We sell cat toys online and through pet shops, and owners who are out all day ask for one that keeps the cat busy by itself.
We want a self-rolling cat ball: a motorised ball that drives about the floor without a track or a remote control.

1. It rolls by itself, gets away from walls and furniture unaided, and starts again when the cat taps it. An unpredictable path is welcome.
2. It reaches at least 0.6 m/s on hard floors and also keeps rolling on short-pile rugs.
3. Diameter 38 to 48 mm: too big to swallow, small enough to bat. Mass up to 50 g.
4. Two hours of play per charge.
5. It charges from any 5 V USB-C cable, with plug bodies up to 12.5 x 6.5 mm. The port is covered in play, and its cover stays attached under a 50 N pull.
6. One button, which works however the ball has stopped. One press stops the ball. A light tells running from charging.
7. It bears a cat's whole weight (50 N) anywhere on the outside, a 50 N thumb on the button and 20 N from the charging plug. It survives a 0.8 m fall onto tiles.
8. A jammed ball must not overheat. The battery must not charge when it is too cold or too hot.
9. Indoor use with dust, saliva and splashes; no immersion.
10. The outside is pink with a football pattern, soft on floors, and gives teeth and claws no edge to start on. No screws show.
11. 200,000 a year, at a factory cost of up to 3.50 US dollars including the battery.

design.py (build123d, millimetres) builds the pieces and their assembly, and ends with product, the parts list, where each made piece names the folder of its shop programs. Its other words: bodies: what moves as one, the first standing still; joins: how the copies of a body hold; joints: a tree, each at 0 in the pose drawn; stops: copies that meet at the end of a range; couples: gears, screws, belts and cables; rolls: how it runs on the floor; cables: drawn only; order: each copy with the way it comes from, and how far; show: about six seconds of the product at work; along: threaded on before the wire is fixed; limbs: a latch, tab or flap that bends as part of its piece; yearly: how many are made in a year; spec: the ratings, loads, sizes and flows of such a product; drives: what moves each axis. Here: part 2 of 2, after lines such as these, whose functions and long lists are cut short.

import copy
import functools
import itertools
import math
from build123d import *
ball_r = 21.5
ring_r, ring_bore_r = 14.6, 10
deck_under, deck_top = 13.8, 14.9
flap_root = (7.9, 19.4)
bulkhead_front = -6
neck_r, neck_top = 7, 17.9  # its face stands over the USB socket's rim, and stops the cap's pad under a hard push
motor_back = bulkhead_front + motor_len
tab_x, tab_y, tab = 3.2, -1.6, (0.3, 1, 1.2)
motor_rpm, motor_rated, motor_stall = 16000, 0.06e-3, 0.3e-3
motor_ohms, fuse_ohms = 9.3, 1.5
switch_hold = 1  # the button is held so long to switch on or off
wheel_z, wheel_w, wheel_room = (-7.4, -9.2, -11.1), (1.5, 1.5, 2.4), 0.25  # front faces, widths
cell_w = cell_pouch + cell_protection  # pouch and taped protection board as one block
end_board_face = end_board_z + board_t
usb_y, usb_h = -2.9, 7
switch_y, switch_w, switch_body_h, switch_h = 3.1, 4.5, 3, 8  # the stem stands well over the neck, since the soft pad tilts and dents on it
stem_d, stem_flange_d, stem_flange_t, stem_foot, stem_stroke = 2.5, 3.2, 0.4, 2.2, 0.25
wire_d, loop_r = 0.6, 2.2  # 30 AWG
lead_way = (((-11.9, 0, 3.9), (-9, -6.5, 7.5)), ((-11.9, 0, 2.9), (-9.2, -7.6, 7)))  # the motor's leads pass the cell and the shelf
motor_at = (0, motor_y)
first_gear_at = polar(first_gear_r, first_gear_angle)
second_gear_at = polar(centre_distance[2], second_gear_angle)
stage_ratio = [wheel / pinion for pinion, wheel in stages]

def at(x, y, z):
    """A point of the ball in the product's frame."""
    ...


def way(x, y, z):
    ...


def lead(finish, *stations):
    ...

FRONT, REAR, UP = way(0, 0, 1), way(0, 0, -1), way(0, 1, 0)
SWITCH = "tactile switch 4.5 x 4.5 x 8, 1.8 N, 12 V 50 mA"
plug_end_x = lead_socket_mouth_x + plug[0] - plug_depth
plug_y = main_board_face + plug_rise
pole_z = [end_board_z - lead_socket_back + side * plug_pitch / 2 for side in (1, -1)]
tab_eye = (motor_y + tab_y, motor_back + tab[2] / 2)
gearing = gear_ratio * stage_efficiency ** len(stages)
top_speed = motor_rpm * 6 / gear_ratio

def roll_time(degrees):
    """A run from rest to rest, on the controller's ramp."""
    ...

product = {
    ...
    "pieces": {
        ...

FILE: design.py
        "USB-C socket": {"bought": "USB Type-C receptacle, upright, 7 mm high, 0.6 mm legs, 5 V 3 A", "material": "stainless steel",
                         "finish": "stainless steel", "grams": 0.5},
        "Switch body": {"bought": SWITCH, "finish": "black plastic", "grams": 0.12},
        "Switch stem": {"bought": SWITCH, "finish": "black plastic", "grams": 0.03},
        "Vibration switch": {"bought": "spring vibration switch, surface mount, sensitive grade, 12 V 20 mA", "finish": "brass", "grams": 0.1},
        "Board header": {"bought": "angled pin header 1 x 5, 1.27 mm pitch, surface mount, posts cropped to 1.1 mm, 1 A",
                         "finish": "black plastic", "grams": 0.06},
        "Lead socket": {"bought": "connector socket JST SM02B-SRSS-TB, 1 A", "finish": "#e8dfc4 plastic", "grams": 0.06},
        "Lead plug": {"bought": "connector plug JST SHR-02V-S, 1 A", "finish": "white plastic", "grams": 0.04},
        "Gear pin": {"bought": "ISO2338 1x8"},
        "Screw": {"bought": "TAPPING 1.4x5"},
    },
    "bodies": {
        "core": ["Core frame-1"],
        "shell": ["Rear shell-1", "Front shell-1", "Neck bush-1", "Skin-1", "Light ring-1", "Power cap-1", "Output shaft-1", "Output gear-1"],
        "second gear": ["Second gear-1"],
        "first gear": ["First gear-1"],
        "rotor": ["Motor shaft-1", "Motor pinion-1"],
        "stem": ["Switch stem-1"],
    },
    "joins": [
        ["Ballast-1", "Core frame-1", "glue"],
        ["Gear pin-1", "Core frame-1", "press"],  # so that they stand for assembly; the cover then shuts them in
        ["Gear pin-2", "Core frame-1", "press"],
        ["Motor can-1", "Core frame-1", "press"],  # on the cradle's crush ribs
        ["Cell pad-1", "Cell-1", "glue"],  # the pads are double-sided foam tape
        ["Cell pad-2", "Cell-1", "glue"],
        ["Cell pad-3", "Cell-1", "glue"],
        ["Cell pad-1", "Main board-1", "glue"],
        ["Cell pad-2", "Main board-1", "glue"],
        ["Board header-1", "Main board-1", "solder"],
        ["Board header-1", "End board-1", "solder"],
        ["Vibration switch-1", "Main board-1", "solder"],
        ["Lead socket-1", "Main board-1", "solder"],
        ["Lead socket-2", "Main board-1", "solder"],
        ["Lead plug-1", "Lead socket-1", "press"],  # both plugs hold by their friction lock and pull out by hand
        ["Lead plug-2", "Lead socket-2", "press"],
        ["USB-C socket-1", "End board-1", "solder"],
        ["Switch body-1", "End board-1", "solder"],
        ["Motor pinion-1", "Motor shaft-1", "press"],  # light: the flat drives, and the cover's keeper holds it on
        ["Output gear-1", "Output shaft-1", "press"],  # the clutch's springs on the hexagon; they move only in a knock
        ["Output shaft-1", "Rear shell-1", "press"],  # a hand push fit on crush ribs
        ["Neck bush-1", "Front shell-1", "snap"],
        ["Front shell-1", "Rear shell-1", "snap"],
        ["Skin-1", "Rear shell-1", "press"],  # stretched over both halves, its bead caught under the ring
        ["Light ring-1", "Front shell-1", "snap"],
        ["Power cap-1", "Light ring-1", "snap"],  # its beads; the tether's head is shut in between ring and deck
    ],
    "joints": [
        {"name": "drive", "type": "hinge", "on": "core", "moves": "shell", "at": at(0, 0, 0), "axis": REAR},
        {"name": "second gear", "type": "hinge", "on": "core", "moves": "second gear", "at": at(*second_gear_at, wheel_z[1]), "axis": REAR},
        {"name": "first gear", "type": "hinge", "on": "core", "moves": "first gear", "at": at(*first_gear_at, wheel_z[0]), "axis": REAR},
        {"name": "rotor", "type": "hinge", "on": "core", "moves": "rotor", "at": at(*motor_at, bulkhead_front), "axis": REAR},
        # The cap's dome flexes 0.75 to take up gap and end play and push the stem. The stem circles under the pad while the ball runs,
        # so the motor is braked at the first click, and the hold is made on a still stem. Only the stem moves here
        {"name": "button", "type": "slide", "on": "core", "moves": "stem", "at": at(0, switch_y, end_board_face + stem_foot), "axis": REAR, "range": [0, stem_stroke]},
    ],
    "stops": [
        {"joint": "button", "at": 0, "between": ["Switch stem-1", "Switch body-1"]},
        {"joint": "button", "at": stem_stroke, "between": ["Switch stem-1", "Switch body-1"]},
    ],
    "couples": [
        {"follows": "second gear", "drive": "drive", "ratio": -stage_ratio[2], "between": ["Second gear-1", "Output gear-1"]},
        {"follows": "first gear", "drive": "second gear", "ratio": -stage_ratio[1], "between": ["First gear-1", "Second gear-1"]},
        {"follows": "rotor", "drive": "first gear", "ratio": -stage_ratio[0], "between": ["Motor pinion-1", "First gear-1"]},
    ],
    "limbs": [
        # The flap bends along its tether, not about one line
        {"name": "flap", "of": "Power cap-1", "box": [[-ring_r, -ring_r, deck_under], [ring_r, flap_root[0], ball_r + 1]],
         "at": at(0, *flap_root), "axis": [-1, 0, 0], "range": [0, 110]},
    ],
    "drives": [
        {"joint": "drive", "by": ["Motor can-1", "Motor shaft-1"], "rated": motor_rated * gearing,
         "peak": motor_stall * motor_ohms / (motor_ohms + fuse_ohms) * gearing, "speed": top_speed, "brake": False},
    ],
    "rolls": {"along": [1, 0, 0], "wheels": [["drive", "Skin-1"]], "driven_by": "drive"},
    # Rails. VBUS: 5 V, 0.1 A, from the USB-C socket through the header to the charger on the main board.
    # VBAT: 3.7 V, 0.06 A running and 0.34 A at stall, from the protected cell through its two leads and Lead socket-1.
    # A thermistor on the main board, over the cell, stops the charge outside about 0 to 45 degrees C.
    # The motor hangs on the H-bridge (DRV8837, 1.8 A) by two leads and Lead socket-2; plugs and 30 AWG leads bear 0.8 A.
    # A resettable fuse in one motor lead holds 0.1 A and trips by 0.25 A, so a jammed motor is cut off before it warms the cell.
    # The hanging core bears about 0.9 mN m, a tenth of the stall torque, so the bridge is never switched on hard: its PWM follows
    # start_ramp at every start and reversal. Each run goes up the ramp and down again, and ends in a pause, in which a core that has gone over settles.
    # Button and vibration switch go to inputs of the controller, the button through the header. Its click shorts the motor at once;
    # held for switch_hold it switches on, or off by putting the bridge to sleep. A shorter press, or a knock on the cap, only ends that run.
    # There is no brake or encoder, and no wire crosses the drive joint.
    "cables": [
        *[lead(colour, ((plug_end_x, plug_y, z), (1, 0, 0)), ((plug_end_x + loop_r, plug_y - loop_r, z), (0, -1, 0)),
               ((plug_end_x, plug_y - 2 * loop_r, z), (-1, 0, 0)), ((cell_w / 2, plug_y - 2 * loop_r, z), (-1, 0, 0)))
          for colour, z in zip(("red rubber", "black rubber"), pole_z)],
        lead("red rubber", ((-plug_end_x, plug_y, pole_z[0]), (-1, 0, 0)), ((-plug_end_x - loop_r, plug_y - loop_r, pole_z[0]), (0, -1, -0.1)),
             (lead_way[0][0], (0.1, -1, 0)), (lead_way[0][1], (0.5, -0.4, 0.75)), ((-tab_x - tab[0] / 2, *tab_eye), (1, 0, 0))),
        lead("blue rubber", ((-plug_end_x, plug_y, pole_z[1]), (-1, 0, 0)), ((-plug_end_x - loop_r, plug_y - loop_r, pole_z[1]), (0, -1, -0.1)),
             (lead_way[1][0], (0.1, -1, 0)), (lead_way[1][1], (0.4, -0.3, 0.85)), ((-tab_x, tab_eye[0], motor_back + tab[2] + wire_d), (1, 0, 0)),
             ((tab_x - tab[0] / 2, *tab_eye), (1, 0, 0))),
    ],
    "order": [
        {"put": ["Core frame-1"]},
        {"group": "motor", "steps": [
            {"put": ["Motor can-1", "Motor shaft-1"]},
            {"put": ["Motor pinion-1"], "from": REAR, "travel": 6}]},
        {"put": ["@motor"], "from": FRONT, "travel": 25},
        {"put": ["Gear pin-1", "Gear pin-2"], "from": REAR, "travel": 12},
        {"put": ["First gear-1"], "from": REAR, "travel": 12},
        {"put": ["Second gear-1"], "from": REAR, "travel": 12},
        {"group": "output", "steps": [
            {"put": ["Output shaft-1"]},
            {"put": ["Output gear-1"], "from": FRONT, "travel": 10}]},
        {"put": ["@output"], "from": REAR, "travel": 12},
        {"put": ["Gearbox cover-1"], "from": REAR, "travel": 16},
        {"put": ["Screw-3", "Screw-4"], "from": REAR, "travel": 14},
        {"put": ["Ballast-1"], "from": FRONT, "travel": 20},
        {"group": "battery", "steps": [
            {"put": ["Cell-1"]},
            {"put": ["Cell pad-1", "Cell pad-2"], "from": UP, "travel": 5},
            {"put": ["Cell pad-3"], "from": FRONT, "travel": 5}]},
        {"group": "end", "steps": [
            {"put": ["End board-1"]},
            {"put": ["USB-C socket-1"], "from": FRONT, "travel": 10},
            {"put": ["Switch body-1", "Switch stem-1"], "from": FRONT, "travel": 10}]},
        {"group": "boards", "steps": [
            {"put": ["Main board-1"]},
            {"put": ["Vibration switch-1", "Lead socket-1", "Lead socket-2"], "from": UP, "travel": 6},
            {"put": ["Board header-1"], "from": UP, "travel": 6},
            {"put": ["@end"], "from": FRONT, "travel": 6},
            {"put": ["@battery"], "from": way(0, -1, -1), "travel": 12}]},  # into the corner between the boards
        {"put": ["@boards"], "from": FRONT, "travel": 20},
        {"put": ["Lead plug-1"], "from": [1, 0, 0], "travel": 14},
        {"put": ["Lead plug-2"], "from": [-1, 0, 0], "travel": 14},
        {"put": ["Core hood-1"], "from": FRONT, "travel": 22},
        {"put": ["Screw-1", "Screw-2"], "from": FRONT, "travel": 20},
        {"put": ["Rear shell-1"], "from": REAR, "travel": 22},
        {"group": "front", "steps": [
            {"put": ["Front shell-1"]},
            {"put": ["Neck bush-1"], "from": REAR, "travel": 20}]},
        {"put": ["@front"], "from": FRONT, "travel": 24},  # closed between the two cups of a bench press, about 250 N
        # The skin's mouth is spread on the fingers of a stretching fixture, and the shell, held by its deck, goes in keyed
        {"put": ["Skin-1"], "from": REAR, "travel": 40},
        {"put": ["Power cap-1"], "from": FRONT, "travel": 10},  # its skirt on the deck, the tether's head in the slot
        {"put": ["Light ring-1"], "from": FRONT, "travel": 12},  # over the cap; it shuts in the tether's head and the skin's bead
    ],
    "show": [
        {"move": {"button": stem_stroke}, "seconds": 0.2},
        {"light": True, "seconds": switch_hold},
        {"move": {"button": 0}, "seconds": 0.2},
        {"move": {"drive": 360}, "seconds": roll_time(360)},
        {"move": {"drive": -180}, "seconds": roll_time(540)},
        {"move": {"drive": 0}, "seconds": roll_time(180)},
        {"move": {"flap": 110}, "seconds": 0.9},
        {"move": {"flap": 0}, "seconds": 0.7},
    ],
    "spec": {
        "size": [2 * ball_r] * 3, "grams": 40, "volts": 3.7, "watts": 0.25, "run_hours": 2,
        "loads": [
            {"on": "Skin-1", "newtons": 50, "way": way(0, -1, 0), "at": at(0, ball_r, 0)},  # a cat's whole weight
            {"on": "USB-C socket-1", "newtons": 20, "way": REAR, "at": at(0, usb_y, end_board_face + usb_h)},  # USB Type-C insertion force
            {"on": "Core hood-1", "newtons": 50, "way": REAR, "at": at(0, 0, neck_top)},  # a thumb through the cap
        ],
    },
}
